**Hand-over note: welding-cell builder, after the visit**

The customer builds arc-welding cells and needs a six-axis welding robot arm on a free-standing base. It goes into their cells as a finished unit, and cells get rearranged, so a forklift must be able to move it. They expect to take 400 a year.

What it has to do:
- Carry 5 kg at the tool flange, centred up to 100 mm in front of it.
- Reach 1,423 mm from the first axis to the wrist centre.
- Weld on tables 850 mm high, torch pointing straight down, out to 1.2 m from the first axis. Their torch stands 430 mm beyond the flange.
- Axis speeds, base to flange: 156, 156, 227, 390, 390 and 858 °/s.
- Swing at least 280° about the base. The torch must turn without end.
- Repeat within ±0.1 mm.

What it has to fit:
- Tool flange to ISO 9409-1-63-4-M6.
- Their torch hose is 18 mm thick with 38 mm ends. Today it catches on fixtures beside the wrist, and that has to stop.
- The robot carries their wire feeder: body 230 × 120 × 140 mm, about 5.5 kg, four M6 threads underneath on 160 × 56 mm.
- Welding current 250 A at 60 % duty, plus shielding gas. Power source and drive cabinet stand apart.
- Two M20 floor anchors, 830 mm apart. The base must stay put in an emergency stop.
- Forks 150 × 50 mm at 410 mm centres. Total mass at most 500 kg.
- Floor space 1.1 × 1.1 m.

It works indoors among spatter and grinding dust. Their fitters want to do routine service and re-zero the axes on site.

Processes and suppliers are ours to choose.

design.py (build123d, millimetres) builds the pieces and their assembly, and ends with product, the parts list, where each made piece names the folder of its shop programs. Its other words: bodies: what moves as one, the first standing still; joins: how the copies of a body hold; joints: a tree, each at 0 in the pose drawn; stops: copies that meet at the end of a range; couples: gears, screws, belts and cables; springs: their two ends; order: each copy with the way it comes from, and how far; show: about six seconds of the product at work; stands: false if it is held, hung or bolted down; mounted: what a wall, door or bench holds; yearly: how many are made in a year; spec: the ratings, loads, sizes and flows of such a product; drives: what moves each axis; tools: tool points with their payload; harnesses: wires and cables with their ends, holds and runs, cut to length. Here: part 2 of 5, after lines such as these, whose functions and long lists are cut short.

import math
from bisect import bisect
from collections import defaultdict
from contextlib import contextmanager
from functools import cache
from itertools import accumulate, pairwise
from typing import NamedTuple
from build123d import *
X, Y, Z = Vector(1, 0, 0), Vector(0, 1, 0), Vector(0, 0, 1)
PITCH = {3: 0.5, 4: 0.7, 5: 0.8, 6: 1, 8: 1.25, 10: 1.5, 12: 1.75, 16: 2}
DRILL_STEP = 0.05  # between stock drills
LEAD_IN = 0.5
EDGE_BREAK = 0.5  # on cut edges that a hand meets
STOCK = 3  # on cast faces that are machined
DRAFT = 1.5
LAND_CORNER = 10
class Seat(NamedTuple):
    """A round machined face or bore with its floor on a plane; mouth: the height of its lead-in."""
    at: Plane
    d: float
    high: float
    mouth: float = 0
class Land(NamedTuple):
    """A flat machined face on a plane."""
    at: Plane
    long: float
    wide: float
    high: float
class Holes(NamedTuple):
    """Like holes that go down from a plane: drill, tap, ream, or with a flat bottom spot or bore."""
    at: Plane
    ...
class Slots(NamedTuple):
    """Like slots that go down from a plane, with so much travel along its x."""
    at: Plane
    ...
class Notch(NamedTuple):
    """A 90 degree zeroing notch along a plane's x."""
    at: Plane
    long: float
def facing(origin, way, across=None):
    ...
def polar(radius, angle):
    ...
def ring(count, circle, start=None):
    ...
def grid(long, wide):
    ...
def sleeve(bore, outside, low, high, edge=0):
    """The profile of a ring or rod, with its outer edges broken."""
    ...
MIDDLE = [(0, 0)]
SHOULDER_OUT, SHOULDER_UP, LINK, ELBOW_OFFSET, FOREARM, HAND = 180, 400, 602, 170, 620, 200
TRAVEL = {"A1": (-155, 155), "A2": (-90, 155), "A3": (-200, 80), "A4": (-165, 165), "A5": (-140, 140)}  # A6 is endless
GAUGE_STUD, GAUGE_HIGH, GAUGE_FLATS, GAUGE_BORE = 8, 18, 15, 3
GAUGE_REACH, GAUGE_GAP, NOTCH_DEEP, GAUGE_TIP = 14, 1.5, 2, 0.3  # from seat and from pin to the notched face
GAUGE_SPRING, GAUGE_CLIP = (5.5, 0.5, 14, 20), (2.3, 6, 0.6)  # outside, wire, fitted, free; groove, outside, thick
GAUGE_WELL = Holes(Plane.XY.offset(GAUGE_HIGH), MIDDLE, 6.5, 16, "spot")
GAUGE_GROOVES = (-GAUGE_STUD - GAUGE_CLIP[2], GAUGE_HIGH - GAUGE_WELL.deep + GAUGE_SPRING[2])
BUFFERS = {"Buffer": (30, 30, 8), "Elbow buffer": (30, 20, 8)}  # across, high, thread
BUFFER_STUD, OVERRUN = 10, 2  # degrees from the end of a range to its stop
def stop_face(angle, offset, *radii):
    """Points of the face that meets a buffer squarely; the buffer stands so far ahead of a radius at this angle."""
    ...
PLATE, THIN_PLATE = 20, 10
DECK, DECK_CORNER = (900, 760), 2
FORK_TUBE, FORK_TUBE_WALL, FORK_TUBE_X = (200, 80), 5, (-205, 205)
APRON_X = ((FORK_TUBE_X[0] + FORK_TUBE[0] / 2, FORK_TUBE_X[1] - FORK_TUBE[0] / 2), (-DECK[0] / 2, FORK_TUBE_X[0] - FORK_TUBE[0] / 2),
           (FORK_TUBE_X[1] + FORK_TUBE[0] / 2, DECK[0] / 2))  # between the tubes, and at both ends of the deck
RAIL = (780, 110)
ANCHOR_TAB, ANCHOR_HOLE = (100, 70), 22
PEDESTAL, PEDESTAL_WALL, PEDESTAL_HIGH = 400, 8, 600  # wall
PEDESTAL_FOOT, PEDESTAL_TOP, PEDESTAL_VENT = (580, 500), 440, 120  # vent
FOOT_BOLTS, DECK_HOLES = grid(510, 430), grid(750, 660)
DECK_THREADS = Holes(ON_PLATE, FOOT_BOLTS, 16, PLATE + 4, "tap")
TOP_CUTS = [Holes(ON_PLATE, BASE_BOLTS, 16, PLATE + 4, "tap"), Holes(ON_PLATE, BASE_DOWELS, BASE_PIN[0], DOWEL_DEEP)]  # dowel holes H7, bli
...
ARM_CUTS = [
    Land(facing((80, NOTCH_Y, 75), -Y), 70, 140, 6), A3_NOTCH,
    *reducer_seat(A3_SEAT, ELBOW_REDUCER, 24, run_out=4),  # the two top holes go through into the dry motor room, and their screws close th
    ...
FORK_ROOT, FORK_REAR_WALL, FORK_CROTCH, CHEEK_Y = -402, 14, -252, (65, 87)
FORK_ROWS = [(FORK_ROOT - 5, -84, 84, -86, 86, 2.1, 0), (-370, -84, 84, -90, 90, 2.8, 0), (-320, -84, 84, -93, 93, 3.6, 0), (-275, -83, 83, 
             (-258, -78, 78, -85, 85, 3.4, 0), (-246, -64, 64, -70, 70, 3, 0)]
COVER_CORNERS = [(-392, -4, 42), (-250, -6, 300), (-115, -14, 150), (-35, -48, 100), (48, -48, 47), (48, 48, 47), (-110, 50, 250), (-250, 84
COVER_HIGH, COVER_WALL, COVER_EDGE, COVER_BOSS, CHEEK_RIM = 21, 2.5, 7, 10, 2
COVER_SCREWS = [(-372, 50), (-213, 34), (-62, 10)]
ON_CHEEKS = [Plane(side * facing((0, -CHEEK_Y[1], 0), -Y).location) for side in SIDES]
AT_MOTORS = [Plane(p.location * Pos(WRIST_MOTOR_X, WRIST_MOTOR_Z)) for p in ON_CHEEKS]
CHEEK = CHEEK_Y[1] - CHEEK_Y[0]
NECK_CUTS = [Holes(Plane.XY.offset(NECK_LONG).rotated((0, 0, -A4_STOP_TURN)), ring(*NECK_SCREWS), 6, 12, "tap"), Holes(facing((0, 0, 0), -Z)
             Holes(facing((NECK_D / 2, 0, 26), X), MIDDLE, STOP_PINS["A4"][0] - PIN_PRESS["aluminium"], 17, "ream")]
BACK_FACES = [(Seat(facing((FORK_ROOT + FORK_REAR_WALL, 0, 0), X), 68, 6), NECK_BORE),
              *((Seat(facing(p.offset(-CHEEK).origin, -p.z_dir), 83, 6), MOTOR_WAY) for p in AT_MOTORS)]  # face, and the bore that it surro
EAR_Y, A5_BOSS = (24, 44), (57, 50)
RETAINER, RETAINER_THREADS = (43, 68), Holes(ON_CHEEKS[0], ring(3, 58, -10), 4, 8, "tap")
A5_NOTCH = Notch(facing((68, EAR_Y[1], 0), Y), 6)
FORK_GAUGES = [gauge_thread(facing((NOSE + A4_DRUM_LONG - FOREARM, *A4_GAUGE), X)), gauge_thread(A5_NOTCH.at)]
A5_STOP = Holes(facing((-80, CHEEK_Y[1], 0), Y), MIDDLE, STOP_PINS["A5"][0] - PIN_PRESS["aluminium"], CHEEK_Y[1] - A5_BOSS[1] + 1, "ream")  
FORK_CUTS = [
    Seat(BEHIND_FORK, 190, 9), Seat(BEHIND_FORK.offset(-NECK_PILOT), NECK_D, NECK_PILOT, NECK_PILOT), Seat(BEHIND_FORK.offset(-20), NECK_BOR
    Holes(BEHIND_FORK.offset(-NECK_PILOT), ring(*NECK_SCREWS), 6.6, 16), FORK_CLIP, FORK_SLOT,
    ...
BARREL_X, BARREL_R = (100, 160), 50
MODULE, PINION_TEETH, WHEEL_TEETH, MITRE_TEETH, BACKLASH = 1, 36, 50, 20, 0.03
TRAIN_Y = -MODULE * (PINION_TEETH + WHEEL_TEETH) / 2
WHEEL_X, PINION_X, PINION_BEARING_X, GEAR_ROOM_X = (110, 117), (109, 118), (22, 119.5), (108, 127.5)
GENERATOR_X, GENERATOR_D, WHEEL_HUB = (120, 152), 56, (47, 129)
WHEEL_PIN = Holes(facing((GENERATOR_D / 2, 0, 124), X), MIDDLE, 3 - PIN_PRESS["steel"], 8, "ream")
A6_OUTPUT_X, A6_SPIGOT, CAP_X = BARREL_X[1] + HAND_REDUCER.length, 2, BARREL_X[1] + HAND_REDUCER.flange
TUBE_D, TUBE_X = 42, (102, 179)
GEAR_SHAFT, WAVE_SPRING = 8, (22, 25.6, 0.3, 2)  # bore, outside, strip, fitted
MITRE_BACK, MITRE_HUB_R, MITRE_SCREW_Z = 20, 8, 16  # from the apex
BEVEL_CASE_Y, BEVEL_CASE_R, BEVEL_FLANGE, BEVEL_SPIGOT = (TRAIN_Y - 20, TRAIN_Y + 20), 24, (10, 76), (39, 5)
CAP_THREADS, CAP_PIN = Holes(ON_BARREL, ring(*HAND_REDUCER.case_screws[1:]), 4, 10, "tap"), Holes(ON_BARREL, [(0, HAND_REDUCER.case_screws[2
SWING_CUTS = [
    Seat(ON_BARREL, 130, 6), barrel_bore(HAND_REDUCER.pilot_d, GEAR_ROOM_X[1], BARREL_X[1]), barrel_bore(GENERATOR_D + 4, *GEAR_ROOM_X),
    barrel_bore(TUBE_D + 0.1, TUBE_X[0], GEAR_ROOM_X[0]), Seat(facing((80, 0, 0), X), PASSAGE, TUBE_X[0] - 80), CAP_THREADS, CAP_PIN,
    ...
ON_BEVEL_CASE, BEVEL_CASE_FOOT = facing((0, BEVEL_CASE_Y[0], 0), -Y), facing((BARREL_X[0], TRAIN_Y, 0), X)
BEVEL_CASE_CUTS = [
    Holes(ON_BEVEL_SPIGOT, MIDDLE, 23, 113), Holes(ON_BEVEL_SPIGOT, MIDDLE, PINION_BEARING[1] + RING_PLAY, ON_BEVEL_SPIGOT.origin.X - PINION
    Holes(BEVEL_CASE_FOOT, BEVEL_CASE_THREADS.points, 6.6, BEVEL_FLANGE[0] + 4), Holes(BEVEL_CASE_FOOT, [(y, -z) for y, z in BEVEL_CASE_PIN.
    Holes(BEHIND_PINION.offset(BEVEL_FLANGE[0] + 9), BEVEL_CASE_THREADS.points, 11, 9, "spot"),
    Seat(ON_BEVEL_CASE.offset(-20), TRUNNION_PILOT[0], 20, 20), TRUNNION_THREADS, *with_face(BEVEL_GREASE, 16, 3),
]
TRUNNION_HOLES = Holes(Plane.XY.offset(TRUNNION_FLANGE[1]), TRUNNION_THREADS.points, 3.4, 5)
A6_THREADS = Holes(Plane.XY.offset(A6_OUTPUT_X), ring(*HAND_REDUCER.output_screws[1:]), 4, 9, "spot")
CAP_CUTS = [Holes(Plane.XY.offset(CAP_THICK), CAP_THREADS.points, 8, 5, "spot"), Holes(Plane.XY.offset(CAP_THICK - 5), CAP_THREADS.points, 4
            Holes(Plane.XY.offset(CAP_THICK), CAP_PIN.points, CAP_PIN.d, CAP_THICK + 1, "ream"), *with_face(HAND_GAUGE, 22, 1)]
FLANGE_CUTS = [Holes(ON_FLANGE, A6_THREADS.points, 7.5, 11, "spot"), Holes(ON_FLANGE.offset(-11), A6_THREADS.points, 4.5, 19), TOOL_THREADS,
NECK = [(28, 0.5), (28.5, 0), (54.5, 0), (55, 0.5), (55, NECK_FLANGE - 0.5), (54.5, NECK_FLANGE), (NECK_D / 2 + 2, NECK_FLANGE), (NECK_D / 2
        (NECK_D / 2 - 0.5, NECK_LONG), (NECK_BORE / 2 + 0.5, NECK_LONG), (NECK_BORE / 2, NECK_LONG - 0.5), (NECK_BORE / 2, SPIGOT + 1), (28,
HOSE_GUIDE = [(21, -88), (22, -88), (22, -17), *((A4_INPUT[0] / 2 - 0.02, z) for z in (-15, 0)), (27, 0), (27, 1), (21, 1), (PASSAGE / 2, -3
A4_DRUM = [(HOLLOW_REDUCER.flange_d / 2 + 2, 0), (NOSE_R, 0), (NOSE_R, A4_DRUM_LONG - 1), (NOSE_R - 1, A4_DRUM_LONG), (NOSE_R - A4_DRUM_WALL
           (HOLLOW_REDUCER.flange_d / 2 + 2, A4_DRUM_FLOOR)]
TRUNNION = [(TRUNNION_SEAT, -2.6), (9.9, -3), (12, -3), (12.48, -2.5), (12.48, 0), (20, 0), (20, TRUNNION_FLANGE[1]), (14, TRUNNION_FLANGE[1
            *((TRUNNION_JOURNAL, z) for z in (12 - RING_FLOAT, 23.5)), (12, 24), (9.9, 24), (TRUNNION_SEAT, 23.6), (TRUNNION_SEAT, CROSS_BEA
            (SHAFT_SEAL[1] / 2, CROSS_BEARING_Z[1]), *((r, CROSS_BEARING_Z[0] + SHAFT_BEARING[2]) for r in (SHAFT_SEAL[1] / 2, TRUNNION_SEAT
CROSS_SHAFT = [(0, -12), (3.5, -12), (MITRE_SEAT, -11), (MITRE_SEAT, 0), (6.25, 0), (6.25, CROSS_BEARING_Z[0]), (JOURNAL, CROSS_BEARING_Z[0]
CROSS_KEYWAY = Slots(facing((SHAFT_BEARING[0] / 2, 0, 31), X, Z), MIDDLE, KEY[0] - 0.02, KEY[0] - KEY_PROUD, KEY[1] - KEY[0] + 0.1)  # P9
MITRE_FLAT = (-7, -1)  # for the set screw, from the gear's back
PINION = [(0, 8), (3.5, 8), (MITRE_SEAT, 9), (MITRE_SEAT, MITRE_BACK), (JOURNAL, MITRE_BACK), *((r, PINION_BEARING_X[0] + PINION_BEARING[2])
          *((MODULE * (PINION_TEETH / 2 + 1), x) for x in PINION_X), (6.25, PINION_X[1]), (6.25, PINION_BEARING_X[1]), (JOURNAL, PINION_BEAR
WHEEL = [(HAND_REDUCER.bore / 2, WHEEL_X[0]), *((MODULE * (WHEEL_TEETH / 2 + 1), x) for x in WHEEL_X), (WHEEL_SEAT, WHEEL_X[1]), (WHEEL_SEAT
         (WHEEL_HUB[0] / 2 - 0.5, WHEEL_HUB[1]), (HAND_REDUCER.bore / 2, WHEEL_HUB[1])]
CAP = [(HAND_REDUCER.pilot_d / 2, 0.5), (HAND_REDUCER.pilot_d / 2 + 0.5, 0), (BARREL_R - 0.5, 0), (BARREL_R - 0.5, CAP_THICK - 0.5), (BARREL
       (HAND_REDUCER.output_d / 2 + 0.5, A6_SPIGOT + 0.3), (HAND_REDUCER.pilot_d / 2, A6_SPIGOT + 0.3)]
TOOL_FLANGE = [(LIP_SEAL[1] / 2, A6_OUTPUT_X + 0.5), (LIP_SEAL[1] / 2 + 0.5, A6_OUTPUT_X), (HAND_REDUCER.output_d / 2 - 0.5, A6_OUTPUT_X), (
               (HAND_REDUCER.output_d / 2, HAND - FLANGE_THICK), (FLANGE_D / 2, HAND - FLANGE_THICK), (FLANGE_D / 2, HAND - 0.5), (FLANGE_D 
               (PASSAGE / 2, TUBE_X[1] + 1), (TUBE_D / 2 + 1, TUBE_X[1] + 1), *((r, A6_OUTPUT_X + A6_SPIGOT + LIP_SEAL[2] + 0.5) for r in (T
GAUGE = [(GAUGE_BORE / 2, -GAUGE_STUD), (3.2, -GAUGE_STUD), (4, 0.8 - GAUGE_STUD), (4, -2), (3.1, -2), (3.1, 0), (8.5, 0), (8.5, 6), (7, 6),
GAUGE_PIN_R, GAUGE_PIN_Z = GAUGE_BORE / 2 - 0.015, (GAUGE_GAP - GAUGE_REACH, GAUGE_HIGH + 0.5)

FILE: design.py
GAUGE_PIN = [(0, GAUGE_PIN_Z[0]), (GAUGE_TIP, GAUGE_PIN_Z[0]), (GAUGE_PIN_R, GAUGE_PIN_Z[0] + 2),
             *(corner for z in GAUGE_GROOVES for corner in ((GAUGE_PIN_R, z), (GAUGE_CLIP[0] / 2, z), (GAUGE_CLIP[0] / 2, z + GAUGE_CLIP[2] + 0.05), (GAUGE_PIN_R, z + GAUGE_CLIP[2] + 0.05))),
             (GAUGE_PIN_R, GAUGE_PIN_Z[1]), (0, GAUGE_PIN_Z[1])]


# ---- Sculpted bodies
def outline_at(x, y0, y1, z0, z1, n, mid, slope, side):
    """The outline across X at x: y0 to y1 wide at height mid, z0 to z1 high. n: 2 an ellipse, 3 full, 6 nearly square; (above, below) if they differ. Both halves lean in from mid by slope, the draft."""
    y, half, edges = (y0 + y1) / 2, (y1 - y0) / 2, []
    for high, power in zip((z1 - mid, z0 - mid), n if isinstance(n, tuple) else (n, n)):
        if abs(high) < 1e-6:
            edges.append(Edge.make_line((x, y1, mid), (x, y0, mid)))
            continue
        lean = min(slope * abs(high), 0.6 * half)
        turns = [k * math.pi / 400 for k in range(401)]
        rise = [abs(math.sin(t)) ** (2 / power) if 0 < k < 400 else 0 for k, t in enumerate(turns)]
        fine = [Vector(x, y + (half - lean * r) * math.copysign(abs(math.cos(t)) ** (2 / power), math.cos(t)), mid + high * r) for t, r in zip(turns, rise)]
        run = [0, *accumulate((b - a).length for a, b in zip(fine, fine[1:]))]
        spots = [(bisect(run, s := run[-1] * k / 12) - 1, s) for k in range(1, 12)]
        points = [fine[0], *(fine[i] + (fine[i + 1] - fine[i]) * ((s - run[i]) / (run[i + 1] - run[i])) for i, s in spots), fine[-1]]
        ways = [Vector(0, -lean, way * high).normalized() * (run[-1] / 12) for way in (1, -1)]
        edges.append(Edge.make_spline(points, ways, parameters=list(range(13)), scale=False))
    return Wire([edges[side < 0], Edge.make_line((x, y0, mid), (x, y1, mid))] if side else edges)


def rounded(s, depth, how):
    """Rows that close the end s over depth: a "dome", a barrel about "y" or "z" (which narrows at its tip, for draft), or "flat" with an edge of that radius."""
    x, y0, y1, z0, z1, n, mid = s
    y, out = (y0 + y1) / 2, []
    for f in (0.12, 0.2, 0.3, 0.4, 0.5, 0.6, 0.7, 0.8, 0.87, 0.93, 0.97, 0.99, 1):
        fy, fz = {"dome": (f, f), "y": (1, f), "z": (f, 1 - (1 - f) ** 4 * 1.3), "flat": (1, 1)}[how]
        edge = abs(depth) * (1 - f) * (how == "flat")
        out.append((x + depth * (1 - math.sqrt(1 - f * f)), y + (y0 - y) * fy + edge, y + (y1 - y) * fy - edge, mid + (z0 - mid) * fz + edge, mid + (z1 - mid) * fz - edge, n, mid))
    return out


def even(rows):
    """Rows at even steps, on curves that pass through the given ones and never overshoot them: a loft through uneven sections bulges."""
    flat = [(*r[:5], *(r[5] if isinstance(r[5], tuple) else (r[5], r[5])), r[6]) for r in rows]
    steps = [math.hypot(b[0] - a[0], max(abs(v - u) for u, v in zip(a[1:5], b[1:5]))) for a, b in zip(flat, flat[1:])]
    rates = [[(v - u) / h for u, v in zip(a, b)] for a, b, h in zip(flat, flat[1:], steps)]
    slopes = [rates[0], *([2 * p * q / (p + q) if p * q > 0 else 0 for p, q in zip(a, b)] for a, b in zip(rates, rates[1:])), rates[-1]]
    out, count = [], min(max(round(sum(steps) / 15), 20), 40)
    for i in range(count):
        s, k = i * sum(steps) / (count - 1), 0
        while k < len(steps) - 1 and s > steps[k]:
            s, k = s - steps[k], k + 1
        t, h = s / steps[k], steps[k]
        r = [(1 + 2 * t) * (1 - t) ** 2 * a + t * (1 - t) ** 2 * h * p + t * t * (3 - 2 * t) * b + t * t * (t - 1) * h * q for a, b, p, q in zip(flat[k], flat[k + 1], slopes[k], slopes[k + 1])]
        out.append((*r[:5], (r[5], r[6]), r[7]))
    return out


def laid(rows, wall, start, end, past):
    rows = [(*r[:5], r[5] if len(r) > 5 else 2.5, r[6] if len(r) > 6 else (r[3] + r[4]) / 2) for r in rows]
    if wall:
        slope = lambda k, i: (rows[min(k + 1, len(rows) - 1)][i] - rows[max(k - 1, 0)][i]) / (rows[min(k + 1, len(rows) - 1)][0] - rows[max(k - 1, 0)][0])
        rows = [(r[0], *(r[i] + wall * math.hypot(1, slope(k, i)) * (1 if i % 2 else -1) for i in range(1, 5)), *r[5:]) for k, r in enumerate(rows)]
    for way, how in ((1, start), (-1, end)):
        first, rest = (rows[0], rows[1:]) if way > 0 else (rows[-1], rows[-2::-1])
        first = (first[0] + way * (wall if how else -past * bool(wall)), *first[1:])
        rows = ((rounded(first, way * max(how[0] - wall, 1), how[1]) if how else [first]) + rest)[::way]
    return even(rows)


def body(rows, wall=0.0, start=None, end=None, side=0, past=1.0, draft=1.5, at=Plane.XY):
    """A smooth solid along X through rows (x, y0, y1, z0, z1, n, mid); n and mid may be left off; mid = z0 (a flat bottom) is for solid bodies with square or dome ends only.
    start, end: (depth, "dome", "y", "z" or "flat") closes that end inside the first or last x, round or with an edge radius, and the next row lies further in than depth; None cuts it square and leaves it open.
    With wall: the room inside, which runs past an open end. side: 1 or -1 gives only what lies above or below mid; a room then reaches 1 past it, so that a half shell is the one less the other. at: where X, Y and Z lie."""
    rows = [(*r[:6], r[6] - side * bool(wall)) for r in laid(rows, wall, start, end, past)]
    near = [(rows[max(k - 1, 0)], rows[min(k + 1, len(rows) - 1)]) for k in range(len(rows))]
    steep = [min(math.hypot(1, max(abs(b[1] - a[1]), abs(b[2] - a[2])) / (b[0] - a[0])), 4) for a, b in near]
    return Solid.make_loft([at * outline_at(*r, math.tan(math.radians(draft)) * s, side) for r, s in zip(rows, steep)])


# ---- Features
FLOOR = (Align.CENTER, Align.CENTER, Align.MIN)


def plan(corners):
    """A face through corners (x, y) or (x, y, radius)."""
    with BuildSketch() as sketch:
        area = sum(a[0] * b[1] - a[1] * b[0] for a, b in zip(corners, [*corners[1:], corners[0]]))
        Polygon(*[c[:2] for c in (corners if area > 0 else corners[::-1])], align=None)
        for x, y, radius in (c for c in corners if len(c) == 3):
            fillet(sketch.vertices().sort_by_distance((x, y, 0))[0], radius)
    return sketch.face()


def turned(profile, at=Plane.XY):
    """A profile of (radius, height) revolved about a plane's normal."""
    return Solid.revolve(Plane.XZ * plan(profile), 360, Axis.Z).transform_shape(at.reverse_transform)


def prism(face, at, high, edge=0, both=False):
    """A face raised from a plane, with its top edge, or both edges, rounded."""
    solid = Solid.extrude(face, Z * high)
    rims = solid.edges().group_by(Axis.Z)
    return (solid.fillet(edge, rims[-1] + rims[0] if both else rims[-1]) if edge else solid).transform_shape(at.reverse_transform)


def oblong(long, wide, radius, x=0, y=0):
    return plan([(x + u, y + v, radius) for u, v in grid(long, wide)])


def pad(at, long, wide, radius, deep, draft=DRAFT):
    """A cast pad with its face on a plane, which widens toward its root."""
    grow = deep * math.tan(math.radians(draft))
    return Solid.make_loft([(at * oblong(long, wide, radius)).outer_wire(), (at.offset(-deep) * oblong(long + 2 * grow, wide + 2 * grow, radius + grow)).outer_wire()], True)


def drafted(face, at, deep):
    """A cast block with this face on a plane, which widens toward its root."""
    wire = face.outer_wire()
    return Solid.make_loft([at * wire, at.offset(-deep) * wire.offset_2d(deep * math.tan(math.radians(DRAFT)))], True)


def mirrored(half):
    """Corners and their mirror images across the x axis."""
    return [*half, *((x, -y, *radius) for x, y, *radius in half[::-1])]


def ridged(at, long, wide, radius, high, draft=DRAFT):
    """A block that narrows to both sides of a parting plane; with a negative draft it widens."""
    less = 2 * high * math.tan(math.radians(draft))
    return Solid.make_loft([(at.offset(k * high) * oblong(long - abs(k) * less, wide - abs(k) * less, radius)).outer_wire() for k in (-1, 0, 1)], True)


def arc_slot(radius, wide, start, degrees):
    with BuildSketch() as sketch:
        SlotArc(Edge.make_circle(radius, start_angle=start, end_angle=start + degrees), wide)
    return sketch.face()


def drilled(holes):
    """Size and full depth of the drill for these holes."""
    if holes.kind == "tap":
        return round(holes.d - PITCH[holes.d] + 0.001, 1), holes.deep + 3 * PITCH[holes.d]
    if holes.kind == "bore":
        return round(holes.d) - 0.5, holes.deep
    return (round(DRILL_STEP * round(holes.d / DRILL_STEP) - 0.2, 2), holes.deep + 1) if holes.kind == "ream" else (holes.d, holes.deep)


def cutters(cut):
    """What a seat, a land, a notch, slots or holes take away."""
    if isinstance(cut, Land):
        return [prism(oblong(cut.long, cut.wide, LAND_CORNER), cut.at, cut.high)]
    if isinstance(cut, Notch):
        flank = [(0, -NOTCH_DEEP), (NOTCH_DEEP + 0.5, 0.5), (0, 0.5)]
        ends = [Rot(0, 0, turn) * Pos(cut.long / 2, 0) * Solid.revolve(Plane.YZ * plan(flank), 180, -Axis.Z) for turn in (0, 180)]
        return [cut.at * joined(prism(plan([*flank[:2], (-NOTCH_DEEP - 0.5, 0.5)]), Plane.YZ.offset(-cut.long / 2), cut.long), *ends)]
    if isinstance(cut, Slots):
        with BuildSketch(mode=Mode.PRIVATE) as slots, Locations(cut.points):
            SlotCenterToCenter(cut.travel, cut.d)
        return [prism(face, cut.at.offset(-cut.deep), cut.deep) for face in slots.faces()]
    r = cut.d / 2
    if isinstance(cut, Seat):
        wall = [(r, cut.mouth - LEAD_IN), (r + LEAD_IN, cut.mouth)] if cut.mouth else [(r, cut.high)]
        return [turned([(0, 0), (r, 0), *wall, (0, cut.high)], cut.at)]
    core, deep = drilled(cut)
    below = [(core / 2, -cut.deep), (core / 2, -deep)] if deep > cut.deep else []
    point = 0 if cut.kind in ("spot", "bore") else core / 2 * math.tan(math.radians(20))
    hole = turned([(0, 0), (r, 0), (r, -cut.deep), *below, (0, -deep - point)])
    return [place * hole for place in cut.places()]


def machine(*cuts):
    """Cuts seats, lands and holes in the part that is being built."""
    add([tool for cut in cuts for tool in cutters(cut)], clean=False, mode=Mode.SUBTRACT)


def joined(*solids):
    return solids[0].fuse(*solids[1:]).solid()


def blended(first, second, radius):
    """Two solids, with a fillet where they meet."""
    both = joined(first, second)
    return both.fillet(radius, [edge for edge in both.edges() if all(solid.shell().distance_to(edge @ 0.4) < 0.001 for solid in (first, second))])


# ---- Castings: the outer body with its stock, and the rooms that cores leave in it
@cache
def base_body():
    portal = PORTAL_X[1] - PORTAL_X[0]
    bridge = [(-156, -86), (-122, -86, 6), (-116, -32, 20), (-66, -32)]
    with BuildPart() as base:
        add(pad(Plane.XY.offset(FOOT_THICK), FOOT - 1, FOOT - 1, FOOT_CORNER, FOOT_THICK + STOCK))
        fillet(base.edges().group_by(Axis.Z)[-1], 3)
        add(turned([(0, 10), (96, 10), (96, FOOT_THICK), (84, FOOT_THICK, 10), (77, BASE_TOP + STOCK, 2), (0, BASE_TOP + STOCK)]))
        add(pad(facing((sum(PORTAL_X) / 2, 0, PORTAL_TOP), Z), portal, PORTAL_WIDE + 2 * STOCK, 6, PORTAL_TOP + STOCK, 1.1))
        add(prism(plan(mirrored(bridge)), Plane.XY.offset(PORTAL_TOP - 18), 16))
        post = stop_face(TRAVEL["A1"][1] + OVERRUN, STOP_LUG[1] / 2 + BUFFERS["Buffer"][1], STOP_RADIUS - 33, STOP_RADIUS + 12)
        add(drafted(plan(mirrored([(x, y, 3) for x, y in post])), Plane.XY.offset(STOP_POST_TOP + STOCK), 51))  # A1 stop post
        add(turned([(0, -10), (11, -10), (9, STOCK), (0, STOCK)], EARTH_THREAD.at))
        rim = turned([(DRUM_R - 5, PORTAL_TOP - 4), (DRUM_R + 3, PORTAL_TOP - 4), (DRUM_R + 2, DRUM_Z[1] + 3), (DRUM_R - 4, DRUM_Z[1] + 3)])
        add(rim & pad(facing((-150, 0, 240), Z), 80, 164, 3, 60))  # closes the drum behind
        toe = turned([(DRUM_R - 9, FOOT_THICK - 6), (DRUM_R + 0.12, FOOT_THICK - 6), (DRUM_R - 0.28, DRUM_TOE[1] + 7), (DRUM_R - 8.4, DRUM_TOE[1] + 7, 3)])
        add(toe & pad(facing((DRUM_R + 14, 0, DRUM_TOE[1] + 8), Z), 40, 48, 3, 24, 55))  # holds the drum in front
    return base.part.solid()


@cache
def base_rooms():
    lid = BASE_TOP - BASE_LID - STOCK
    return [turned([(0, -45), (72, -45), (74, -STOCK), (67, lid, 3), (0, lid)]),
            prism(oblong(PORTAL_WIDE - 32, 141, 12, 0, 94.5), facing((-240, 0, 0), X), 102)]


def make_base_frame():
    with BuildPart() as base:
        add(base_body())
        add(base_rooms(), mode=Mode.SUBTRACT)
        machine(*BASE_CUTS, *DRUM_TOE_THREADS)
    return base.part


UPRIGHT = Plane((0, 0, 0), x_dir=Z, z_dir=X)


@cache
def column_body():
    low, top = DISC_Z
    shoulder = facing((SHOULDER_OUT, 0, SHOULDER_UP), Y)
    with BuildPart() as column:
        add(blended(turned([(0, low - STOCK), (205, low - STOCK), (205, top - 4), (0, top + 18)]), body(COLUMN_ROWS, draft=0, at=UPRIGHT), 16))
        add(turned([(DISC_R + 1, low - 4), (DISC_R - 2, top, 6), (DISC_R - 10, top), (DISC_R - 11, 300), (230, 300), (230, low - 4)]), mode=Mode.SUBTRACT)
        add(turned([(0, A2_FACE - 5), (SHOULDER_R - 5, A2_FACE - STOCK, 5), (SHOULDER_R + 1, 0, 150), (SHOULDER_R - 5, 46, 6), (0, 49)], shoulder))
        add(turned([(0, -24), (24, -24), (18, STOCK), (0, STOCK)], EYE_THREAD.at))
        for x, y, z, long, wide in COLUMN_PADS:
            boss = pad(facing((x, y, z), Z), long, wide, 9, z - low + STOCK, 2)
            add(boss.fillet(4, boss.edges().group_by(Axis.Z)[-1]))
        radius, y, _ = LINK_LUGS[0]
        slant = [(SHOULDER_OUT + x, SHOULDER_UP + z) for z, x in stop_face(TRAVEL["A2"][1] + OVERRUN, A2_STOP, radius - 20, radius + 45)]
        add(prism(plan([*slant, (slant[1][0] + 10, slant[0][1])]), Plane.XZ.offset(-y - 20), 40), mode=Mode.SUBTRACT)
    return column.part.solid()


@cache
def column_rooms():
    pilot, bore, wall = BIG_REDUCER.pilot_d / 2 - STOCK, BIG_MOTOR.pilot_d / 2 - STOCK, GEAR_WALL + STOCK
    gear_room = [(pilot, -STOCK), (pilot, PILOT - 1), (bore, PILOT - 1), (bore, wall)]
    return [turned([(0, -70), (151, -66), (151, -STOCK), *gear_room, (WELL_R, wall, 3), (WELL_R + 2, 236), (0, 238)], Plane.XY.offset(A1_FACE)),
            turned([(0, -60), (96, -60), (98, -STOCK), *gear_room, (RECESS_R - 4, wall, 3), (RECESS_R + 2, 96), (RECESS_R, 140), (0, 140)], facing(A2_SEAT.origin, Y)),
            prism(arc_slot(*CABLE_SLOT), Plane.XY.offset(A1_FACE - 10), 85),
            prism(plan(mirrored([(102, 46, 8), (148, 26, 12)])), Plane.XY.offset(A1_FACE - 10), 52, 7),  # hollows the neck
            prism(plan(mirrored([(10, 74, 12), (62, 80, 30), (112, 52, 20)])), Plane.XY.offset(295), 30, 8, both=True),
            prism(plan([(-95, 340), (20, 360, 60), (44, 388, 60), (66, 436), (66, 480), (-95, 480)]), Plane.XZ.offset(-100), 200) & turned(sleeve(0, 2 * WELL_R + 20, 300, 470))]  # blunts the well's rim


def make_rotating_column():
    with BuildPart() as column:
        add(column_body())
        for room in column_rooms():
            add(room, mode=Mode.SUBTRACT)
        machine(*COLUMN_CUTS)
    return column.part


ALONG_LINK = Plane((0, 0, 0), x_dir=Z, z_dir=-X)


def hub_rows(row, radius, way):
    """Rows that close the link arm round a hub, whose outer face goes on slanting."""
    slope = math.tan(math.radians(HUB_SLANT))
    return [(row[0] + way * out, row[1] + slope * out, row[2], -half, half, row[5], 0) for out, half in (polar(radius, a) for a in (78, 66, 54, 42, 30, 18, 7))]


@cache
def link_body():
    rows = [*hub_rows(LINK_ROWS[0], HUB_R[0], -1)[::-1], *LINK_ROWS, *hub_rows(LINK_ROWS[-1], HUB_R[1], 1)]
    with BuildPart() as link:
        add(body(rows, draft=2, at=ALONG_LINK))
        for face, r in zip(HUB_FACES, HUB_R):
            add(turned([(0, -16), (r - 7, -16), (r - 10, STOCK), (0, STOCK + 2)], face))
        for holes, d in zip(HUB_COVER_THREADS, HUB_COVER):
            add(turned([(0, -22), (d / 2, -22), (d / 2 + 8, -10, 6), (d / 2 + 6, 3 + STOCK), (0, 3 + STOCK)], holes.at))
        for holes, (x, z) in zip(LINK_GAUGES, (A2_GAUGE, A3_GAUGE)):
            add(prism(oblong(54, 24, 11, -15), facing(holes.at.offset(STOCK).origin, Y, Vector(x, 0, z)), GAUGE_REACH - 1))
        for holes in LINK_CLAMPS:
            add(pad(holes.at.offset(STOCK), CLAMP[0] + 2, CLAMP[1] + 2, 4, 34, 3))
        for z, y, wide in LINK_LUGS:
            add(ridged(facing((0, y - 18, z), X), 68, 32, 14, wide / 2 + 2, 2))
    return link.part.solid()


@cache
def link_rooms():
    floor = HUB_FLOOR + STOCK
    pockets = [turned([(0, -30), (u.spigot_d / 2 - STOCK, -29), (u.spigot_d / 2 - STOCK, floor), (d / 2, floor, 2), (d / 2, 115), (0, 117)], facing(face.origin, -Y))
               for face, u, d in zip(HUB_FACES, (BIG_REDUCER, ELBOW_REDUCER), HUB_POCKET)]
    inner = [(45, -178, -120, -50, 50, 3.5, 0), (95, -198, -120, -68, 68, 3.5, 0), *((z, y0 + 12, y1, x0, x1, 3.5, 0) for z, y0, y1, x0, x1, _, _ in LINK_ROWS[3:6]),
             (490, -200, -125, -52, 52, 3.5, 0), (572, -168, -119, -38, 38, 3.5, 0)]
    saddles = [pad(holes.at.offset(STOCK + 1), 140, CLAMP[1] + 1, 4, 34, 3) for holes in LINK_CLAMPS]
    beds = [turned([(0, 0), (d / 2 + 1.5, 0), (d / 2 + 2, 3), (d / 2 + 10, 3), (d / 2 + 10, 9), (0, 9)], holes.at) for holes, d in zip(HUB_COVER_THREADS, HUB_COVER)]
    rib = ridged(facing((0, -124, LINK_LUGS[0][0]), X), 48, 14, 5, 90, 0)  # carries the A2 lug's load into the side walls
    earth = turned([(0, -20), (11, -20), (9, STOCK), (0, STOCK)], LINK_EARTH.at)
    return [*pockets, *beds, body(inner, LINK_WALL, at=ALONG_LINK).cut(rib), body(CHANNEL_ROWS, at=ALONG_LINK).cut(*saddles, earth)]


def make_link_arm():
    with BuildPart() as link:
        add(link_body())
        for room in link_rooms():
            add(room, mode=Mode.SUBTRACT)
        machine(*LINK_CUTS, *HUB_COVER_THREADS, LINK_SPARE)
    return link.part


def hatch(grow):
    """The arm housing's side opening, seen from the robot's left."""
    return Face(plan([(x, -z, 14) for x, z in HATCH]).outer_wire().offset_2d(grow)) if grow else plan([(x, -z, 14) for x, z in HATCH])


@cache
def arm_body():
    middle = facing((0, 0, 0), Y)
    with BuildPart() as arm:
        add(body(ARM_ROWS, at=Plane.XZ))
        add(turned([(0, A3_FACE - STOCK), (ELBOW_R, A3_FACE - STOCK, 5), (ELBOW_R, A3_MOTOR_FACE + STOCK, 12), (0, A3_MOTOR_FACE + STOCK)], middle))
        web = plan([(-58, -54), (70, -20), (NOSE - 4, 40, 30), (NOSE - 4, 140, 20), (-90, 140, 20), (-126, 72, 30)])
        add(prism(web, Plane.XZ.offset(15), 32, 9, both=True))
        add(Solid.make_loft([(middle * hatch(HATCH_RIM + 2)).outer_wire(), (middle.offset(HATCH_Y + 2 * STOCK) * hatch(HATCH_RIM)).outer_wire()], True))
        below = stop_face(TRAVEL["A3"][1] + OVERRUN - 90, A3_STOP, 80, 98)
        behind = stop_face(TRAVEL["A3"][0] - OVERRUN - 90, -A3_STOP, 121, 80)
        block = [(x, z, 4) for x, z in (*below, (below[1][0], 132), (behind[0][0], 132), *behind)]
        add(drafted(plan(block), Plane.XZ.offset(STOCK - NOTCH_Y), 87))  # carries the conduit clamp, and stops A3 both ways
        for holes in FEEDER_THREADS:
            add(Pos(0, 0, 14) * pad(holes.at.offset(STOCK), 26, 68, 10, SHELF_WIDE / 2 + STOCK))
    return arm.part.solid()


@cache
def arm_rooms():
    pilot, bore = ELBOW_REDUCER.pilot_d / 2 - STOCK, ELBOW_MOTOR.pilot_d / 2 - STOCK
    nose, front = HOLLOW_REDUCER.pilot_d / 2 - STOCK, HOLLOW_REDUCER.flange_d / 2 - 2
    inner = [(-126, 64, 134, -42, 42, 3, 0), *((x, 68, *rest) for x, _, *rest in ARM_ROWS[2:5]), (55, 70, 254, -84, 84, 2.3, 0)]
    ledge = pad(A4_BRACKET_THREADS.at.offset(STOCK).shift_origin(A4_BRACKET_THREADS.at.origin + Vector(10, STOCK, -8)), 32, 80, 4, 60)
    return [turned([(0, -40), (pilot - 2, -40), (pilot, -STOCK), (pilot, PILOT - 1), (bore, PILOT - 1), (bore, 70), (0, 70)], facing(A3_SEAT.origin, Y)),
            joined(body(inner, ARM_WALL, past=0, at=Plane.XZ), prism(hatch(0), facing((0, -33, 0), Y), 140)).cut(ledge),
            turned([(0, -30), (nose, -30), (nose, STOCK), (front, STOCK), (front, 70), (0, 72)], A4_SEAT),
            turned([(0, -160), (HOSE_WAY / 2 - STOCK, -150), (HOSE_WAY / 2 - STOCK, -50), (0, -50)], facing((0, 0, ELBOW_OFFSET), X))]

def make_arm_housing():
    with BuildPart() as arm:
        add(arm_body())
        for room in arm_rooms():
            add(room, mode=Mode.SUBTRACT)
        machine(*ARM_CUTS)
    return arm.part


def cover_outline(grow):
    return Face(plan(COVER_CORNERS).outer_wire().offset_2d(grow)) if grow else plan(COVER_CORNERS)


@cache
def fork_body():
    with BuildPart() as fork:
        add(body(FORK_ROWS))
        for cheek in ON_CHEEKS:
            add(prism(cover_outline(CHEEK_RIM), cheek.offset(-57), 62, 8))
        for motor in AT_MOTORS:
            add(turned([(0, -46), (45, -46, 12), (45, -6, 12), (0, -6)], motor))
        add(ridged(Plane((FORK_CROTCH + 200, 0, 0)), 400, 2 * CHEEK_Y[0], 42, 110, -1.1), mode=Mode.SUBTRACT)
        boss = turned([(0, A5_BOSS[1] - 2), (A5_BOSS[0], A5_BOSS[1] - 2, 8), (A5_BOSS[0], CHEEK_Y[1] + 6, 9), (0, CHEEK_Y[1] + 6)], facing((0, 0, 0), Y))
        add(boss & ridged(Plane((0, A5_BOSS[1] + 40, 0)), 160, 80, 4, 110, 1.1))
        add(ridged(Plane((A5_STOP.at.origin.X + 10, A5_BOSS[1] + 13, 0)), 56, 24, 6, 16))
        add(ridged(Plane((A5_NOTCH.at.origin.X - 7, A5_BOSS[1] + 5, 0)), 36, 12, 3, 12))
        add(turned([(0, -17), (11, -17), (11, 3), (0, 3)], FORK_GAUGES[0].at))
        add(ridged(Plane((FORK_ROOT - 4 + 250, 0, 0)), 500, 2 * CHEEK_Y[1] + 8, 2, 110, 1.1), mode=Mode.INTERSECT)  # draft on the stock
    return fork.part.solid()


@cache
def fork_rooms():
    rear = FORK_ROOT + FORK_REAR_WALL + 2
    window = plan([(rear, -13, 14), (-268, -13, 8), (-268, -120), (rear, -120)])
    rooms = [prism(oblong(-267 - rear, 100, 10, (rear - 267) / 2), Plane.XZ.offset(2 - CHEEK_Y[0]), 2 * CHEEK_Y[0] - 4)]
    for cheek, motor in zip(ON_CHEEKS, AT_MOTORS):
        rooms += [prism(window, cheek.offset(-112), 135), prism(oblong(72, 64, 8), motor.offset(-CHEEK - 62), 60)]
    return [joined(*rooms), turned([(0, -280), (34, -280), (34, -215), (0, -200)], Plane.YZ)]


def make_fork():
    with BuildPart() as fork:
        add(fork_body())
        for room in fork_rooms():
            add(room, mode=Mode.SUBTRACT)
        machine(*FORK_CUTS, *(face for face, _ in BACK_FACES))
    return fork.part


@cache
def swing_body():
    rear, front = BARREL_X[0] - STOCK, BARREL_X[1] + STOCK
    with BuildPart() as swing:
        add(turned([(0, rear - 1), (BARREL_R, rear, 4), (BARREL_R, front), (0, front + 1)], Plane.YZ))
        ear = [(-34, EAR_Y[0], EAR_Y[1] + STOCK, -34, 34, 5, 0), (30, EAR_Y[0], EAR_Y[1] + STOCK, -33, 33, 5, 0), (70, 23, 48, -34, 34, 4, 0), (98, 17, 49, -38, 38, 3, 0), (122, 14, 42, -30, 30, 2.5, 0)]
        add(body(ear, start=(34, "y")))
        add(body([(rear + 1, -64, -10, -40, 40, 4, 0), (118, -63, -10, -39, 39, 3.5, 0), (140, -55, -10, -28, 28, 2.5, 0), (158, -46, -10, -16, 16, 2.2, 0)]))  # carries the bevel case
        add(turned([(0, rear + 0.5), (23.5, rear + 0.5), (23.5, 123, 12), (6, 142), (0, 142)], facing((0, TRAIN_Y, 0), X)))  # over the pinion
    return swing.part.solid()


@cache
def swing_rooms():
    return [turned([(0, GEAR_ROOM_X[0] + STOCK), (26, GEAR_ROOM_X[0] + STOCK, 3), (27, GEAR_ROOM_X[1] + STOCK), (35, GEAR_ROOM_X[1] + STOCK, 3), (36, BARREL_X[1] + 60), (0, BARREL_X[1] + 62)], Plane.YZ)]


def make_swing_housing():
    with BuildPart() as swing:
        add(swing_body())
        add(swing_rooms(), mode=Mode.SUBTRACT)
        machine(*SWING_CUTS)
    return swing.part


# ---- Pallet and pedestal
def plate(size, thick, *holes, corner=0, edge=0):
    """A flat plate; holes: (points, diameter); edge: the break on its cut edges."""
    with BuildPart() as flat:
        with BuildSketch():
            RectangleRounded(*size, corner) if corner else Rectangle(*size)
            for points, d in holes:
                with Locations(points):
                    Circle(d / 2, mode=Mode.SUBTRACT)
        extrude(amount=thick)
        if edge:
            chamfer(flat.faces().filter_by(Plane.XY).edges(), edge)
    return flat.part


def machined(blank, *cuts):
    with BuildPart() as piece:
        add(blank)
        if cuts:
            machine(*cuts)
    return piece.part


def box_tube(size, wall, long, edge=0):
    with BuildPart() as tube:
        with BuildSketch():
            RectangleRounded(*size, 1.5 * wall)
            RectangleRounded(size[0] - 2 * wall, size[1] - 2 * wall, wall / 2, mode=Mode.SUBTRACT)
        extrude(amount=long)
        if edge:
            chamfer(tube.faces().filter_by(Plane.XY).edges(), edge)
    return tube.part


def make_pallet_deck():
    return machined(plate(DECK, PLATE, (DECK_HOLES, ANCHOR_HOLE), corner=DECK_CORNER, edge=EDGE_BREAK), DECK_THREADS)


def make_fork_tube():
    return box_tube(FORK_TUBE, FORK_TUBE_WALL, DECK[1], EDGE_BREAK)


def make_long_apron():
    return plate((APRON_X[0][1] - APRON_X[0][0], FORK_TUBE[1]), THIN_PLATE)


def make_short_apron():
    return plate((APRON_X[1][1] - APRON_X[1][0], FORK_TUBE[1]), THIN_PLATE)


def make_side_rail():
    return plate(RAIL, THIN_PLATE, corner=3, edge=EDGE_BREAK)


def make_anchor_tab():
    return plate(ANCHOR_TAB, THIN_PLATE, (MIDDLE, ANCHOR_HOLE), corner=3)


def make_pedestal_foot():
    return plate(PEDESTAL_FOOT, PLATE, (FOOT_BOLTS, 20), (MIDDLE, PEDESTAL_VENT), corner=20, edge=EDGE_BREAK)


def make_pedestal_tube():
    return box_tube((PEDESTAL, PEDESTAL), PEDESTAL_WALL, PEDESTAL_HIGH - 2 * PLATE)


def make_pedestal_top():
    return machined(plate((PEDESTAL_TOP, PEDESTAL_TOP), PLATE, corner=10, edge=EDGE_BREAK), *TOP_CUTS)


# ---- Sheet metal
def drum_turn():
    """Degrees from the front at which the drum's round ends, so that its ears lie on the portal."""
    middle, knee = DRUM_R + DRUM_SHEET / 2, DRUM_BEND + DRUM_SHEET / 2
    reach = math.hypot(middle + knee, DRUM_FLAT)
    return 180 - math.degrees(math.asin(((PORTAL_WIDE + DRUM_SHEET) / 2 + knee) / reach) + math.atan2(DRUM_FLAT, middle + knee))


def make_left_drum_half():
    middle, turn = DRUM_R + DRUM_SHEET / 2, drum_turn()
    with BuildPart() as drum:
        with BuildLine() as path:
            arc = CenterArc((0, 0), middle, DRUM_GAP, turn - DRUM_GAP)
            flat = PolarLine(arc @ 1, DRUM_FLAT, turn + 90)
            knee = JernArc(flat @ 1, flat % 1, DRUM_BEND + DRUM_SHEET / 2, 90 - turn)
            Line(knee @ 1, (DRUM_END, (knee @ 1).Y))
        with BuildSketch(Plane.XZ.rotated((0, 0, DRUM_GAP))):
            with Locations((middle, sum(DRUM_Z) / 2)):
                Rectangle(DRUM_SHEET, DRUM_Z[1] - DRUM_Z[0])
        sweep(path=path.line)
        add(prism(plan([(0, 0), polar(500, turn + 0.7), polar(500, -turn - 0.7)]), Plane.XY.offset(PORTAL_TOP), 60), mode=Mode.SUBTRACT)  # the A1 lug passes over the ears
        machine(*(Holes(h.at.offset(4), h.points, h.d + 0.6, 6) for h in (DRUM_THREADS[0], DRUM_TOE_THREADS[0])))
    return drum.part


def make_right_drum_half():
    return make_left_drum_half().mirror(Plane.XZ)


def make_a4_lid():
    with BuildPart() as lid:
        with BuildSketch(Plane.XZ.rotated((0, 0, -A4_LID_TURN))):
            add(plan(sleeve(2 * NOSE_R, 2 * (NOSE_R + COVER_SHEET), *A4_LID_Z)))
        revolve(axis=Axis.Z, revolution_arc=2 * A4_LID_TURN)
        machine(*(Holes(h.at.offset(4), h.points, 5, 6) for h in A4_LID_THREADS))
    return lid.part


def channel(wide, legs, sheet, at, long):
    """A bent U, wide inside, whose back lies outside along the plane's x and whose legs point along its y."""
    half, rim = wide / 2, wide / 2 + sheet
    return prism(plan([(-rim, legs), (-rim, 0, 2.5 * sheet), (rim, 0, 2.5 * sheet), (rim, legs), (half, legs), (half, sheet, 1.5 * sheet), (-half, sheet, 1.5 * sheet), (-half, legs)]), at, long)


def make_connector_box():
    with BuildPart() as box:
        add(channel(PORTAL_WIDE, BOX_X[1] - BOX_X[0], BOX_SHEET, facing((BOX_X[0], 0, BOX_Z[0]), Z, -Y), BOX_Z[1] - BOX_Z[0]))
        with BuildSketch(BOX_PANEL):
            with Locations(MOTOR_SOCKET_AT):
                RectangleRounded(*MOTOR_SOCKET_WINDOW, 2)
            with Locations(DATA_SOCKET_AT):
                Circle(10)
            for at, d, _ in (CURRENT_INLET, GAS_INLET):
                with Locations(at):
                    Circle(d / 2 + 0.25)
        extrude(amount=BOX_SHEET, mode=Mode.SUBTRACT)
        machine(*BOX_CUTS, *(Holes(h.at.offset(4), h.points, 6.6, 6) for h in BOX_THREADS))
    return box.part


def make_box_lid():
    with BuildPart() as lid:
        add(channel(PORTAL_WIDE + 2 * BOX_SHEET, LID[1], BOX_SHEET, facing((-LID[0] / 2, 0, 0), X, -Y), LID[0]))
        with BuildSketch(Plane.XZ):
            with Locations(LID_SCREWS):
                Circle(2.5)
        extrude(amount=PORTAL_WIDE, both=True, mode=Mode.SUBTRACT)
    return lid.part


def make_lid_gasket():
    return plate((LID[0], PORTAL_WIDE + BOX_SHEET), GASKET)


def make_inlet_shield():
    (low, top), x, sheet = SHIELD_Z, BOX_X[0] + BOX_SHEET, BOX_SHEET
    side = [(x, low), (x, top, 2.5 * sheet), (x + SHIELD_LONG, top), (x + SHIELD_LONG, top - sheet), (x + sheet, top - sheet, 1.5 * sheet), (x + sheet, low)]
    with BuildPart() as shield:
        extrude(Plane.XZ.offset(-SHIELD_Y[0]) * plan(side), SHIELD_Y[1] - SHIELD_Y[0], dir=Y)
        machine(*(Holes(BOX_PANEL.offset(2 * sheet), [at], d + 0.5, sheet, "spot") for at, d, _ in (CURRENT_INLET, GAS_INLET)))
    return shield.part


def make_glide_liner():
    with BuildPart() as liner:
        with BuildSketch(Plane.XZ.rotated((0, 0, LINER_TURN[0]))):
            add(plan(sleeve(2 * LINER_R[0], 2 * LINER_R[1], 0, LINER_THICK)))
        revolve(axis=Axis.Z, revolution_arc=LINER_TURN[1] - LINER_TURN[0])
        for threads in (BASE_CLAMP, LINER_THREADS):
            with Locations(threads.places(FOOT_THICK)):
                Hole(threads.d / 2 + 0.3)
    return liner.part


def make_conduit_bracket():
    with BuildPart() as bracket:
        with BuildSketch():
            add(plan([(-28, 22, 9), (-28, -14, 20), (-13, -40, 20), (-13, -122, 6), (13, -122, 6), (13, -40, 20), (28, -18, 10), (28, 9, 9), (-4, 22, 9)]))
            with Locations(BRACKET_THREADS.points):
                Circle(5, mode=Mode.SUBTRACT)
        extrude(amount=THIN_PLATE)
        machine(BRACKET_CLAMP)
    return bracket.part


def hub_cover(d, threads):
    with BuildPart() as cover:
        Cylinder(d / 2, COVER_SHEET, align=FLOOR)
        with Locations(threads.points):
            Hole(2.25)
    return cover.part


def make_shoulder_cover():
    return hub_cover(HUB_COVER[0], HUB_COVER_THREADS[0])


def make_elbow_cover():
    return hub_cover(HUB_COVER[1], HUB_COVER_THREADS[1])


def make_bearing_retainer():
    with BuildPart() as retainer:
        add(hub_cover(RETAINER[1], RETAINER_THREADS))
        Hole(RETAINER[0] / 2)
    return retainer.part


def make_arm_cover():
    with BuildPart() as cover:
        extrude(hatch(HATCH_RIM), COVER_SHEET, dir=Z)
        with Locations(HATCH_THREADS.points):
            Hole(2.25)
        with BuildSketch(), Locations(GROMMET_AT):
            SlotCenterToCenter(GROMMET_OVAL, GROMMET_D[1], 90)
            Rectangle(40, GROMMET_OVAL + GROMMET_D[0], align=(Align.MAX, Align.CENTER))
        extrude(amount=COVER_SHEET, mode=Mode.SUBTRACT)
    return cover.part


def shelf_side():
    """The feeder bracket from the side."""
    top = ELBOW_OFFSET - FEEDER[2] / 2
    return [(SHELF_X[0], top), (SHELF_X[0], top - 26, 4), (-350, top - 26, 60), (-150, 10, 60), (SHELF_X[1], 10, 6), (SHELF_X[1], 48, 6), (-152, 48, 6), (-152, top)]


def make_feeder_bracket():
    side = shelf_side()
    with BuildPart() as bracket:
        add(channel(SHELF_WIDE, 100, SHELF_SHEET, facing((SHELF_X[0], 0, side[0][1]), X, -Y), SHELF_X[1] - SHELF_X[0]))
        extrude(Plane.XZ * plan(side), SHELF_WIDE, both=True, mode=Mode.INTERSECT)
        machine(SHELF_HOLES, Holes(facing((SHELF_TIE[0], SHELF_WIDE / 2 + 6, SHELF_TIE[1]), Y), MIDDLE, 6, 8), *(Holes(h.at.offset(6), h.points, 9, 8) for h in FEEDER_THREADS))
    return bracket.part


# ---- Milled pieces
def make_stop_lug():
    with BuildPart() as lug:
        Box(*STOP_LUG, align=(Align.CENTER, Align.CENTER, Align.MAX))
        machine(*STOP_LUG_CUTS)
    return lug.part


def a4_stop_outline():
    tip, foot, rim = A4_STOP_R
    with BuildSketch() as outline:
        add(plan(mirrored([(tip, 2.4, 1), (foot, 5.2, 6.5), (foot, 20, 3), (rim, 27)])))
        Circle(rim - 0.2, mode=Mode.INTERSECT)
    return Plane.XY.offset(A4_STOP_Z[0]) * outline.face()


def make_a4_stop():
    with BuildPart() as stop:
        extrude(a4_stop_outline(), A4_STOP_Z[2] - A4_STOP_Z[0], dir=Z)
        machine(*A4_STOP_CUTS)
    return stop.part


def clamp_half(size, bores, screws):
    """Half a clamp, with its parting on z = 0 and its back below; the beds flare at both ends."""
    with BuildPart() as half:
        Box(*size, align=(Align.CENTER, Align.CENTER, Align.MAX))
        for x, d in bores:
            add(turned(mirrored([(0, size[1] / 2), (d / 2 + BED_FLARE, size[1] / 2), (d / 2, size[1] / 2 - BED_FLARE)]), facing((x, 0, 0), Y, Z)), mode=Mode.SUBTRACT)
        with Locations(screws.points):
            Hole(0.55 * screws.d)
    return half.part


def make_loop_clamp():
    return clamp_half(LOOP_CLAMP, zip(LOOP_X, LOOPS), BASE_CLAMP)


def make_conduit_saddle():
    return clamp_half(CLAMP, zip(CONDUIT_X, CONDUITS), ARM_CLAMP)


def make_conduit_clamp():
    (left, _), (right, _) = CLAMP_SCREWS
    thick, thin = (-d / 2 - CLAMP_WALL for d in CONDUITS)
    back = [(left - 5.5, 0), (left - 5.5, -CLAMP_EAR, 1), (left + 7.5, -CLAMP_EAR, 3.2), (left + 16, thick, 10), (-8, thick, 10), (4, thin, 8), (right - 14, thin, 6), (right - 7, -CLAMP_EAR, 3.2), (right + 6, -CLAMP_EAR, 1), (right + 6, 0)]
    with BuildPart() as clamp:
        add(make_conduit_saddle())
        extrude(Plane.XZ * plan(back), CLAMP[1], both=True, mode=Mode.INTERSECT)
    return clamp.part


def bracket_outline():
    thick, _, long = A4_BRACKET
    return [(0, A4_BRACKET_FOOT), (24, A4_BRACKET_FOOT), (24, A4_BRACKET_FOOT + 10), (thick, A4_BRACKET_FOOT + 10), (thick, A4_BRACKET_FOOT + long), (0, A4_BRACKET_FOOT + long)]


def make_a4_motor_bracket():
    with BuildPart() as bracket:
        extrude(plan(bracket_outline()), A4_BRACKET[1] / 2, both=True)
        machine(*A4_BRACKET_CUTS)
    return bracket.part


def bevel_case_outline(spigot=0):
    rim, foot, wing = BEVEL_CASE_R, BARREL_X[0], BEVEL_FLANGE[1] / 2
    half = [(-rim, rim, rim - 1), (foot - BEVEL_FLANGE[0], rim, 6.5), (foot - BEVEL_FLANGE[0], wing, 2), (foot + spigot, wing)]
    return plan(mirrored(half))


def make_bevel_case():
    with BuildPart() as case:
        extrude(ON_BEVEL_CASE * bevel_case_outline(), BEVEL_CASE_Y[1] - BEVEL_CASE_Y[0], dir=Y)
        add(turned(sleeve(0, BEVEL_SPIGOT[0] - 0.02, -1, BEVEL_SPIGOT[1], LEAD_IN), BEVEL_CASE_FOOT))  # set with sealant
        machine(*BEVEL_CASE_CUTS)
    return case.part


# ---- Plastic cover
def cover_shell(wall):
    """The belt cover's outside, or with a wall the room in it."""
    high, low, slope = COVER_HIGH - wall, -bool(wall), math.tan(math.radians(2))
    shell = Solid.make_loft([(Pos(0, 0, z) * cover_outline(-wall - slope * z - 0.1)).outer_wire() for z in (low, high)], True)
    return shell.fillet(COVER_EDGE - wall, shell.edges().group_by(Axis.Z)[-1])


def cover_bosses():
    return [Pos(point) * turned([(0, 0), (COVER_BOSS / 2, 0), (COVER_BOSS / 2 + 0.35, COVER_HIGH - 1), (0, COVER_HIGH - 1)]) for point in COVER_SCREWS]


def cover_holes():
    return [Pos(point) * turned([(0, 0), (2.75, 0), (3.1, COVER_HIGH), (0, COVER_HIGH)]) for point in COVER_SCREWS]


def make_belt_cover():
    with BuildPart() as cover:
        add(cover_shell(0))
        add(cover_shell(COVER_WALL), mode=Mode.SUBTRACT)
        add(cover_bosses())
        add(cover_holes(), mode=Mode.SUBTRACT)
    return cover.part


# ---- Turned pieces
def make_neck():
    return machined(turned(NECK), *NECK_CUTS)


def make_a4_drum():
    return machined(turned(A4_DRUM), *A4_DRUM_CUTS, A4_NOTCH, A4_DRUM_HOLES, *A4_DRUM_STOP_HOLES, *A4_LID_THREADS)


def make_hose_guide():
    return machined(turned(HOSE_GUIDE))


def make_hose_sleeve():
    return machined(turned(sleeve(HOSE_WAY - 2 * HOSE_SLEEVE_WALL, HOSE_WAY, *HOSE_SLEEVE_X)))


def pulley_tip(teeth):
    return teeth * BELT_PITCH / math.tau - PITCH_LINE


def pulley_profile(teeth, bore):
    r, tip = bore / 2, pulley_tip(teeth)
    return [(r, -0.7), (r + 0.3, -1), (r + 1.2, -1), (r + 1.2, 0), (tip + 2, 0), (tip + 2, PULLEY_RIM), (tip, PULLEY_RIM), (tip, PULLEY_LONG), (r + 0.3, PULLEY_LONG), (r, PULLEY_LONG - 0.3)]


def pulley_thread(teeth, bore):
    return Holes(facing((pulley_tip(teeth), 0, SET_SCREW_Z), X), MIDDLE, 4, pulley_tip(teeth) - bore / 2 + 2, "tap")


def groove_flank(teeth):
    """One side of an HTD 5M groove on the x axis: where its round floor, its flank and its rounded tip end."""
    tip, along, across = pulley_tip(teeth), Vector(polar(1, GROOVE_FLARE)), Vector(polar(1, GROOVE_FLARE + 90))
    floor = X * (tip - GROOVE_DEEP + GROOVE_R) + across * GROOVE_R
    aside = floor.dot(across) + GROOVE_TIP
    centre = across * aside + along * math.sqrt((tip - GROOVE_TIP) ** 2 - aside ** 2)
    return floor, centre - across * GROOVE_TIP, centre.normalized() * tip


def pulley(teeth, bore):
    floor, flank_end, land = groove_flank(teeth)
    with BuildSketch() as groove:
        with BuildLine():
            RadiusArc((pulley_tip(teeth) - GROOVE_DEEP, 0), floor, GROOVE_R)
            Line(floor, flank_end)
            RadiusArc(flank_end, land, -GROOVE_TIP)
            Polyline(land, land + X, (land.X + 1, 0))
            mirror(about=Plane.XZ)
        make_face()
    with BuildPart() as wheel:
        add(turned(pulley_profile(teeth, bore)))
        with BuildSketch(Plane.XY.offset(PULLEY_RIM)), PolarLocations(0, teeth):
            add(groove.face())
        extrude(amount=PULLEY_LONG, mode=Mode.SUBTRACT)
        Box(bore / 2 + KEYWAY, KEY[0], 3 * PULLEY_LONG, align=(Align.MIN, Align.CENTER, Align.CENTER), mode=Mode.SUBTRACT)
        machine(pulley_thread(teeth, bore))
    return wheel.part


def make_small_pulley():
    return pulley(SMALL_TEETH, SMALL_MOTOR.shaft_d)


def make_large_pulley():
    return pulley(LARGE_TEETH, A4_INPUT[1])


def make_trunnion():
    return machined(turned(TRUNNION), TRUNNION_HOLES)


def shaft_flat(d, low, high):
    return Pos(d / 2 - FLAT, -d / 2, low) * Solid.make_box(2, d, high - low)


def make_cross_shaft():
    with BuildPart() as shaft:
        add(turned(CROSS_SHAFT))
        add(shaft_flat(GEAR_SHAFT, *MITRE_FLAT), mode=Mode.SUBTRACT)
        machine(CROSS_KEYWAY)
    return shaft.part


def flank(teeth, radius):
    """Half the angle of an involute tooth at this radius, in radians."""
    pressure = math.radians(20)
    roll = math.acos(min(MODULE * teeth / 2 * math.cos(pressure) / radius, 1))
    return (math.pi / 2 - BACKLASH / MODULE) / teeth + math.tan(pressure) - pressure - math.tan(roll) + roll


def tooth_gaps(teeth, low, high):
    pitch = MODULE * teeth / 2
    root, base, out = pitch - 1.25 * MODULE, pitch * math.cos(math.radians(20)), pitch + 1.1 * MODULE
    start = max(root, base)
    side = [polar(r, 180 / teeth - math.degrees(flank(teeth, r))) for r in (start + (out - start) * k / 5 for k in range(6))]
    foot = [polar(root, 180 / teeth - math.degrees(flank(teeth, root)))] if root < base else []
    with BuildSketch() as gap:
        with BuildLine():
            Spline(side)
            Polyline((root, 0), *foot, side[0])
            Line(side[-1], (out + 1, 0))
            mirror(about=Plane.XZ)
        make_face()
    return [Rot(0, 0, (k + 0.5) * 360 / teeth) * prism(gap.face(), Plane.XY.offset(low), high - low) for k in range(teeth)]


def make_a6_pinion():
    with BuildPart() as pinion:
        add(turned(PINION))
        add(tooth_gaps(PINION_TEETH, *PINION_X), mode=Mode.SUBTRACT)
        add(Pos(0, 0, MITRE_BACK) * shaft_flat(GEAR_SHAFT, *MITRE_FLAT), mode=Mode.SUBTRACT)
    return pinion.part


def make_a6_wheel():
    with BuildPart() as wheel:
        add(turned(WHEEL))
        add(tooth_gaps(WHEEL_TEETH, *WHEEL_X), mode=Mode.SUBTRACT)
        machine(WHEEL_PIN)
    return wheel.part


def make_hand_tube():
    return machined(turned(sleeve(PASSAGE, TUBE_D, *TUBE_X, 0.4)))


def make_bearing_cap():
    return machined(turned(CAP), *CAP_CUTS)

def make_tool_flange():
    return machined(turned(TOOL_FLANGE), *FLANGE_CUTS)


def make_gauge_cartridge():
    with BuildPart() as gauge:
        add(turned(GAUGE))
        Box(GAUGE_FLATS, 40, 60, mode=Mode.INTERSECT)
        machine(GAUGE_WELL)
    return gauge.part


def make_gauge_pin():
    return machined(turned(GAUGE_PIN))


def make_gauge_spring():
    outside, wire, fitted, _ = GAUGE_SPRING
    return machined(turned(sleeve(outside - 2 * wire, outside, 0, fitted)))


def make_resolver_board():
    return plate(BOARD, BOARD_THICK, (BOARD_HOLES, 3.2))


# ---- Bought drives
def through(points, d, top, deep):
    return Holes(Plane.XY.offset(top), points, d, deep, "spot")


def grooved_pilot(d, tip):
    """The outline of a pilot from its tip to z = 0, with a lead-in and an O-ring groove."""
    r, way, (deep, wide) = d / 2 - 0.03, math.copysign(1, tip), CORD_GROOVE
    near, far = tip / 2 + way * wide / 2, tip / 2 - way * wide / 2
    return [(r - LEAD_IN, tip), (r, tip - way * LEAD_IN), (r, near), (d / 2 - deep, near), (d / 2 - deep, far), (r, far), (r, 0)]


def core_radius(unit):
    return unit.output_d / 2 - 4


def make_reducer_case(unit):
    thread, count, circle = unit.case_screws
    inner, rim, pilot = core_radius(unit) + 0.05, unit.flange_d / 2, unit.pilot_d / 2 - 0.01
    with BuildPart() as case:
        if unit is WRIST_REDUCER:  # flange behind the face, pilot toward the output
            add(turned([(inner, -unit.flange), (rim, -unit.flange), (rim, 0), (pilot, 0), (pilot, unit.length - 7), (pilot - 1, unit.length - 6), (inner, unit.length - 6)]))
        else:
            add(turned([(inner, -PILOT), *grooved_pilot(unit.pilot_d, -PILOT), (rim, 0), (rim, unit.flange), (pilot, unit.flange), (pilot, unit.length - 6, 2), (inner, unit.length - 6)]))
        machine(through(ring(count, circle), 1.1 * thread, unit.flange, 2 * unit.flange))
    return case.part


def make_reducer_output(unit):
    thread, count, circle = unit.output_screws
    r, core, rim, spigot, top = unit.bore / 2, core_radius(unit), unit.output_d / 2, unit.spigot_d / 2 - 0.02, unit.length
    way = A4_INPUT[0] / 2 if unit is HOLLOW_REDUCER else 0
    with BuildPart() as output:
        add(turned([(r, -8), (core, -8), (core, top - 5.9), (rim, top - 5.9), (rim, top), (spigot, top), (spigot, top + SPIGOT - LEAD_IN), (spigot - LEAD_IN, top + SPIGOT),
                    (way, top + SPIGOT), (way, top - 12), (r, top - 12)]))
        machine(through(ring(count, circle), thread, top, 2 * thread + 2), *[OUTPUT_DRAIN] * (unit is BIG_REDUCER))
    return output.part


def make_a6_reducer():
    rear, face, groove = GEAR_ROOM_X[1] + 0.5, BARREL_X[1], grooved_pilot(HAND_REDUCER.pilot_d, -PILOT)[2:]
    pilot, rim, bearing, bore = groove[-1][0], HAND_REDUCER.flange_d / 2, HAND_REDUCER.output_d / 2 + 0.05, GENERATOR_D / 2 + 0.05
    case = turned([(bore, rear), (pilot - LEAD_IN, rear), (pilot, rear + LEAD_IN), *((r, face + z) for r, z in groove), (rim, face), (rim, CAP_X), (pilot, CAP_X), (pilot, CAP_X + A6_SPIGOT),
                   (bearing, CAP_X + A6_SPIGOT), (bearing, GENERATOR_X[1]), (bore, GENERATOR_X[1])])
    return machined(case, through(CAP_THREADS.points, 4.5, CAP_X, HAND_REDUCER.flange), through(CAP_PIN.points, CAP_PIN.d + 0.02, CAP_X, HAND_REDUCER.flange))


def make_a6_reducer_output():
    with BuildPart() as output:
        add(turned(sleeve(HAND_REDUCER.bore, HAND_REDUCER.output_d, GENERATOR_X[1] + 0.1, A6_OUTPUT_X)))
        add(turned(sleeve(HAND_REDUCER.bore, HAND_REDUCER.spigot_d - 0.02, A6_OUTPUT_X - 1, A6_OUTPUT_X + A6_SPIGOT, LEAD_IN)))
        machine(A6_THREADS)
    return output.part
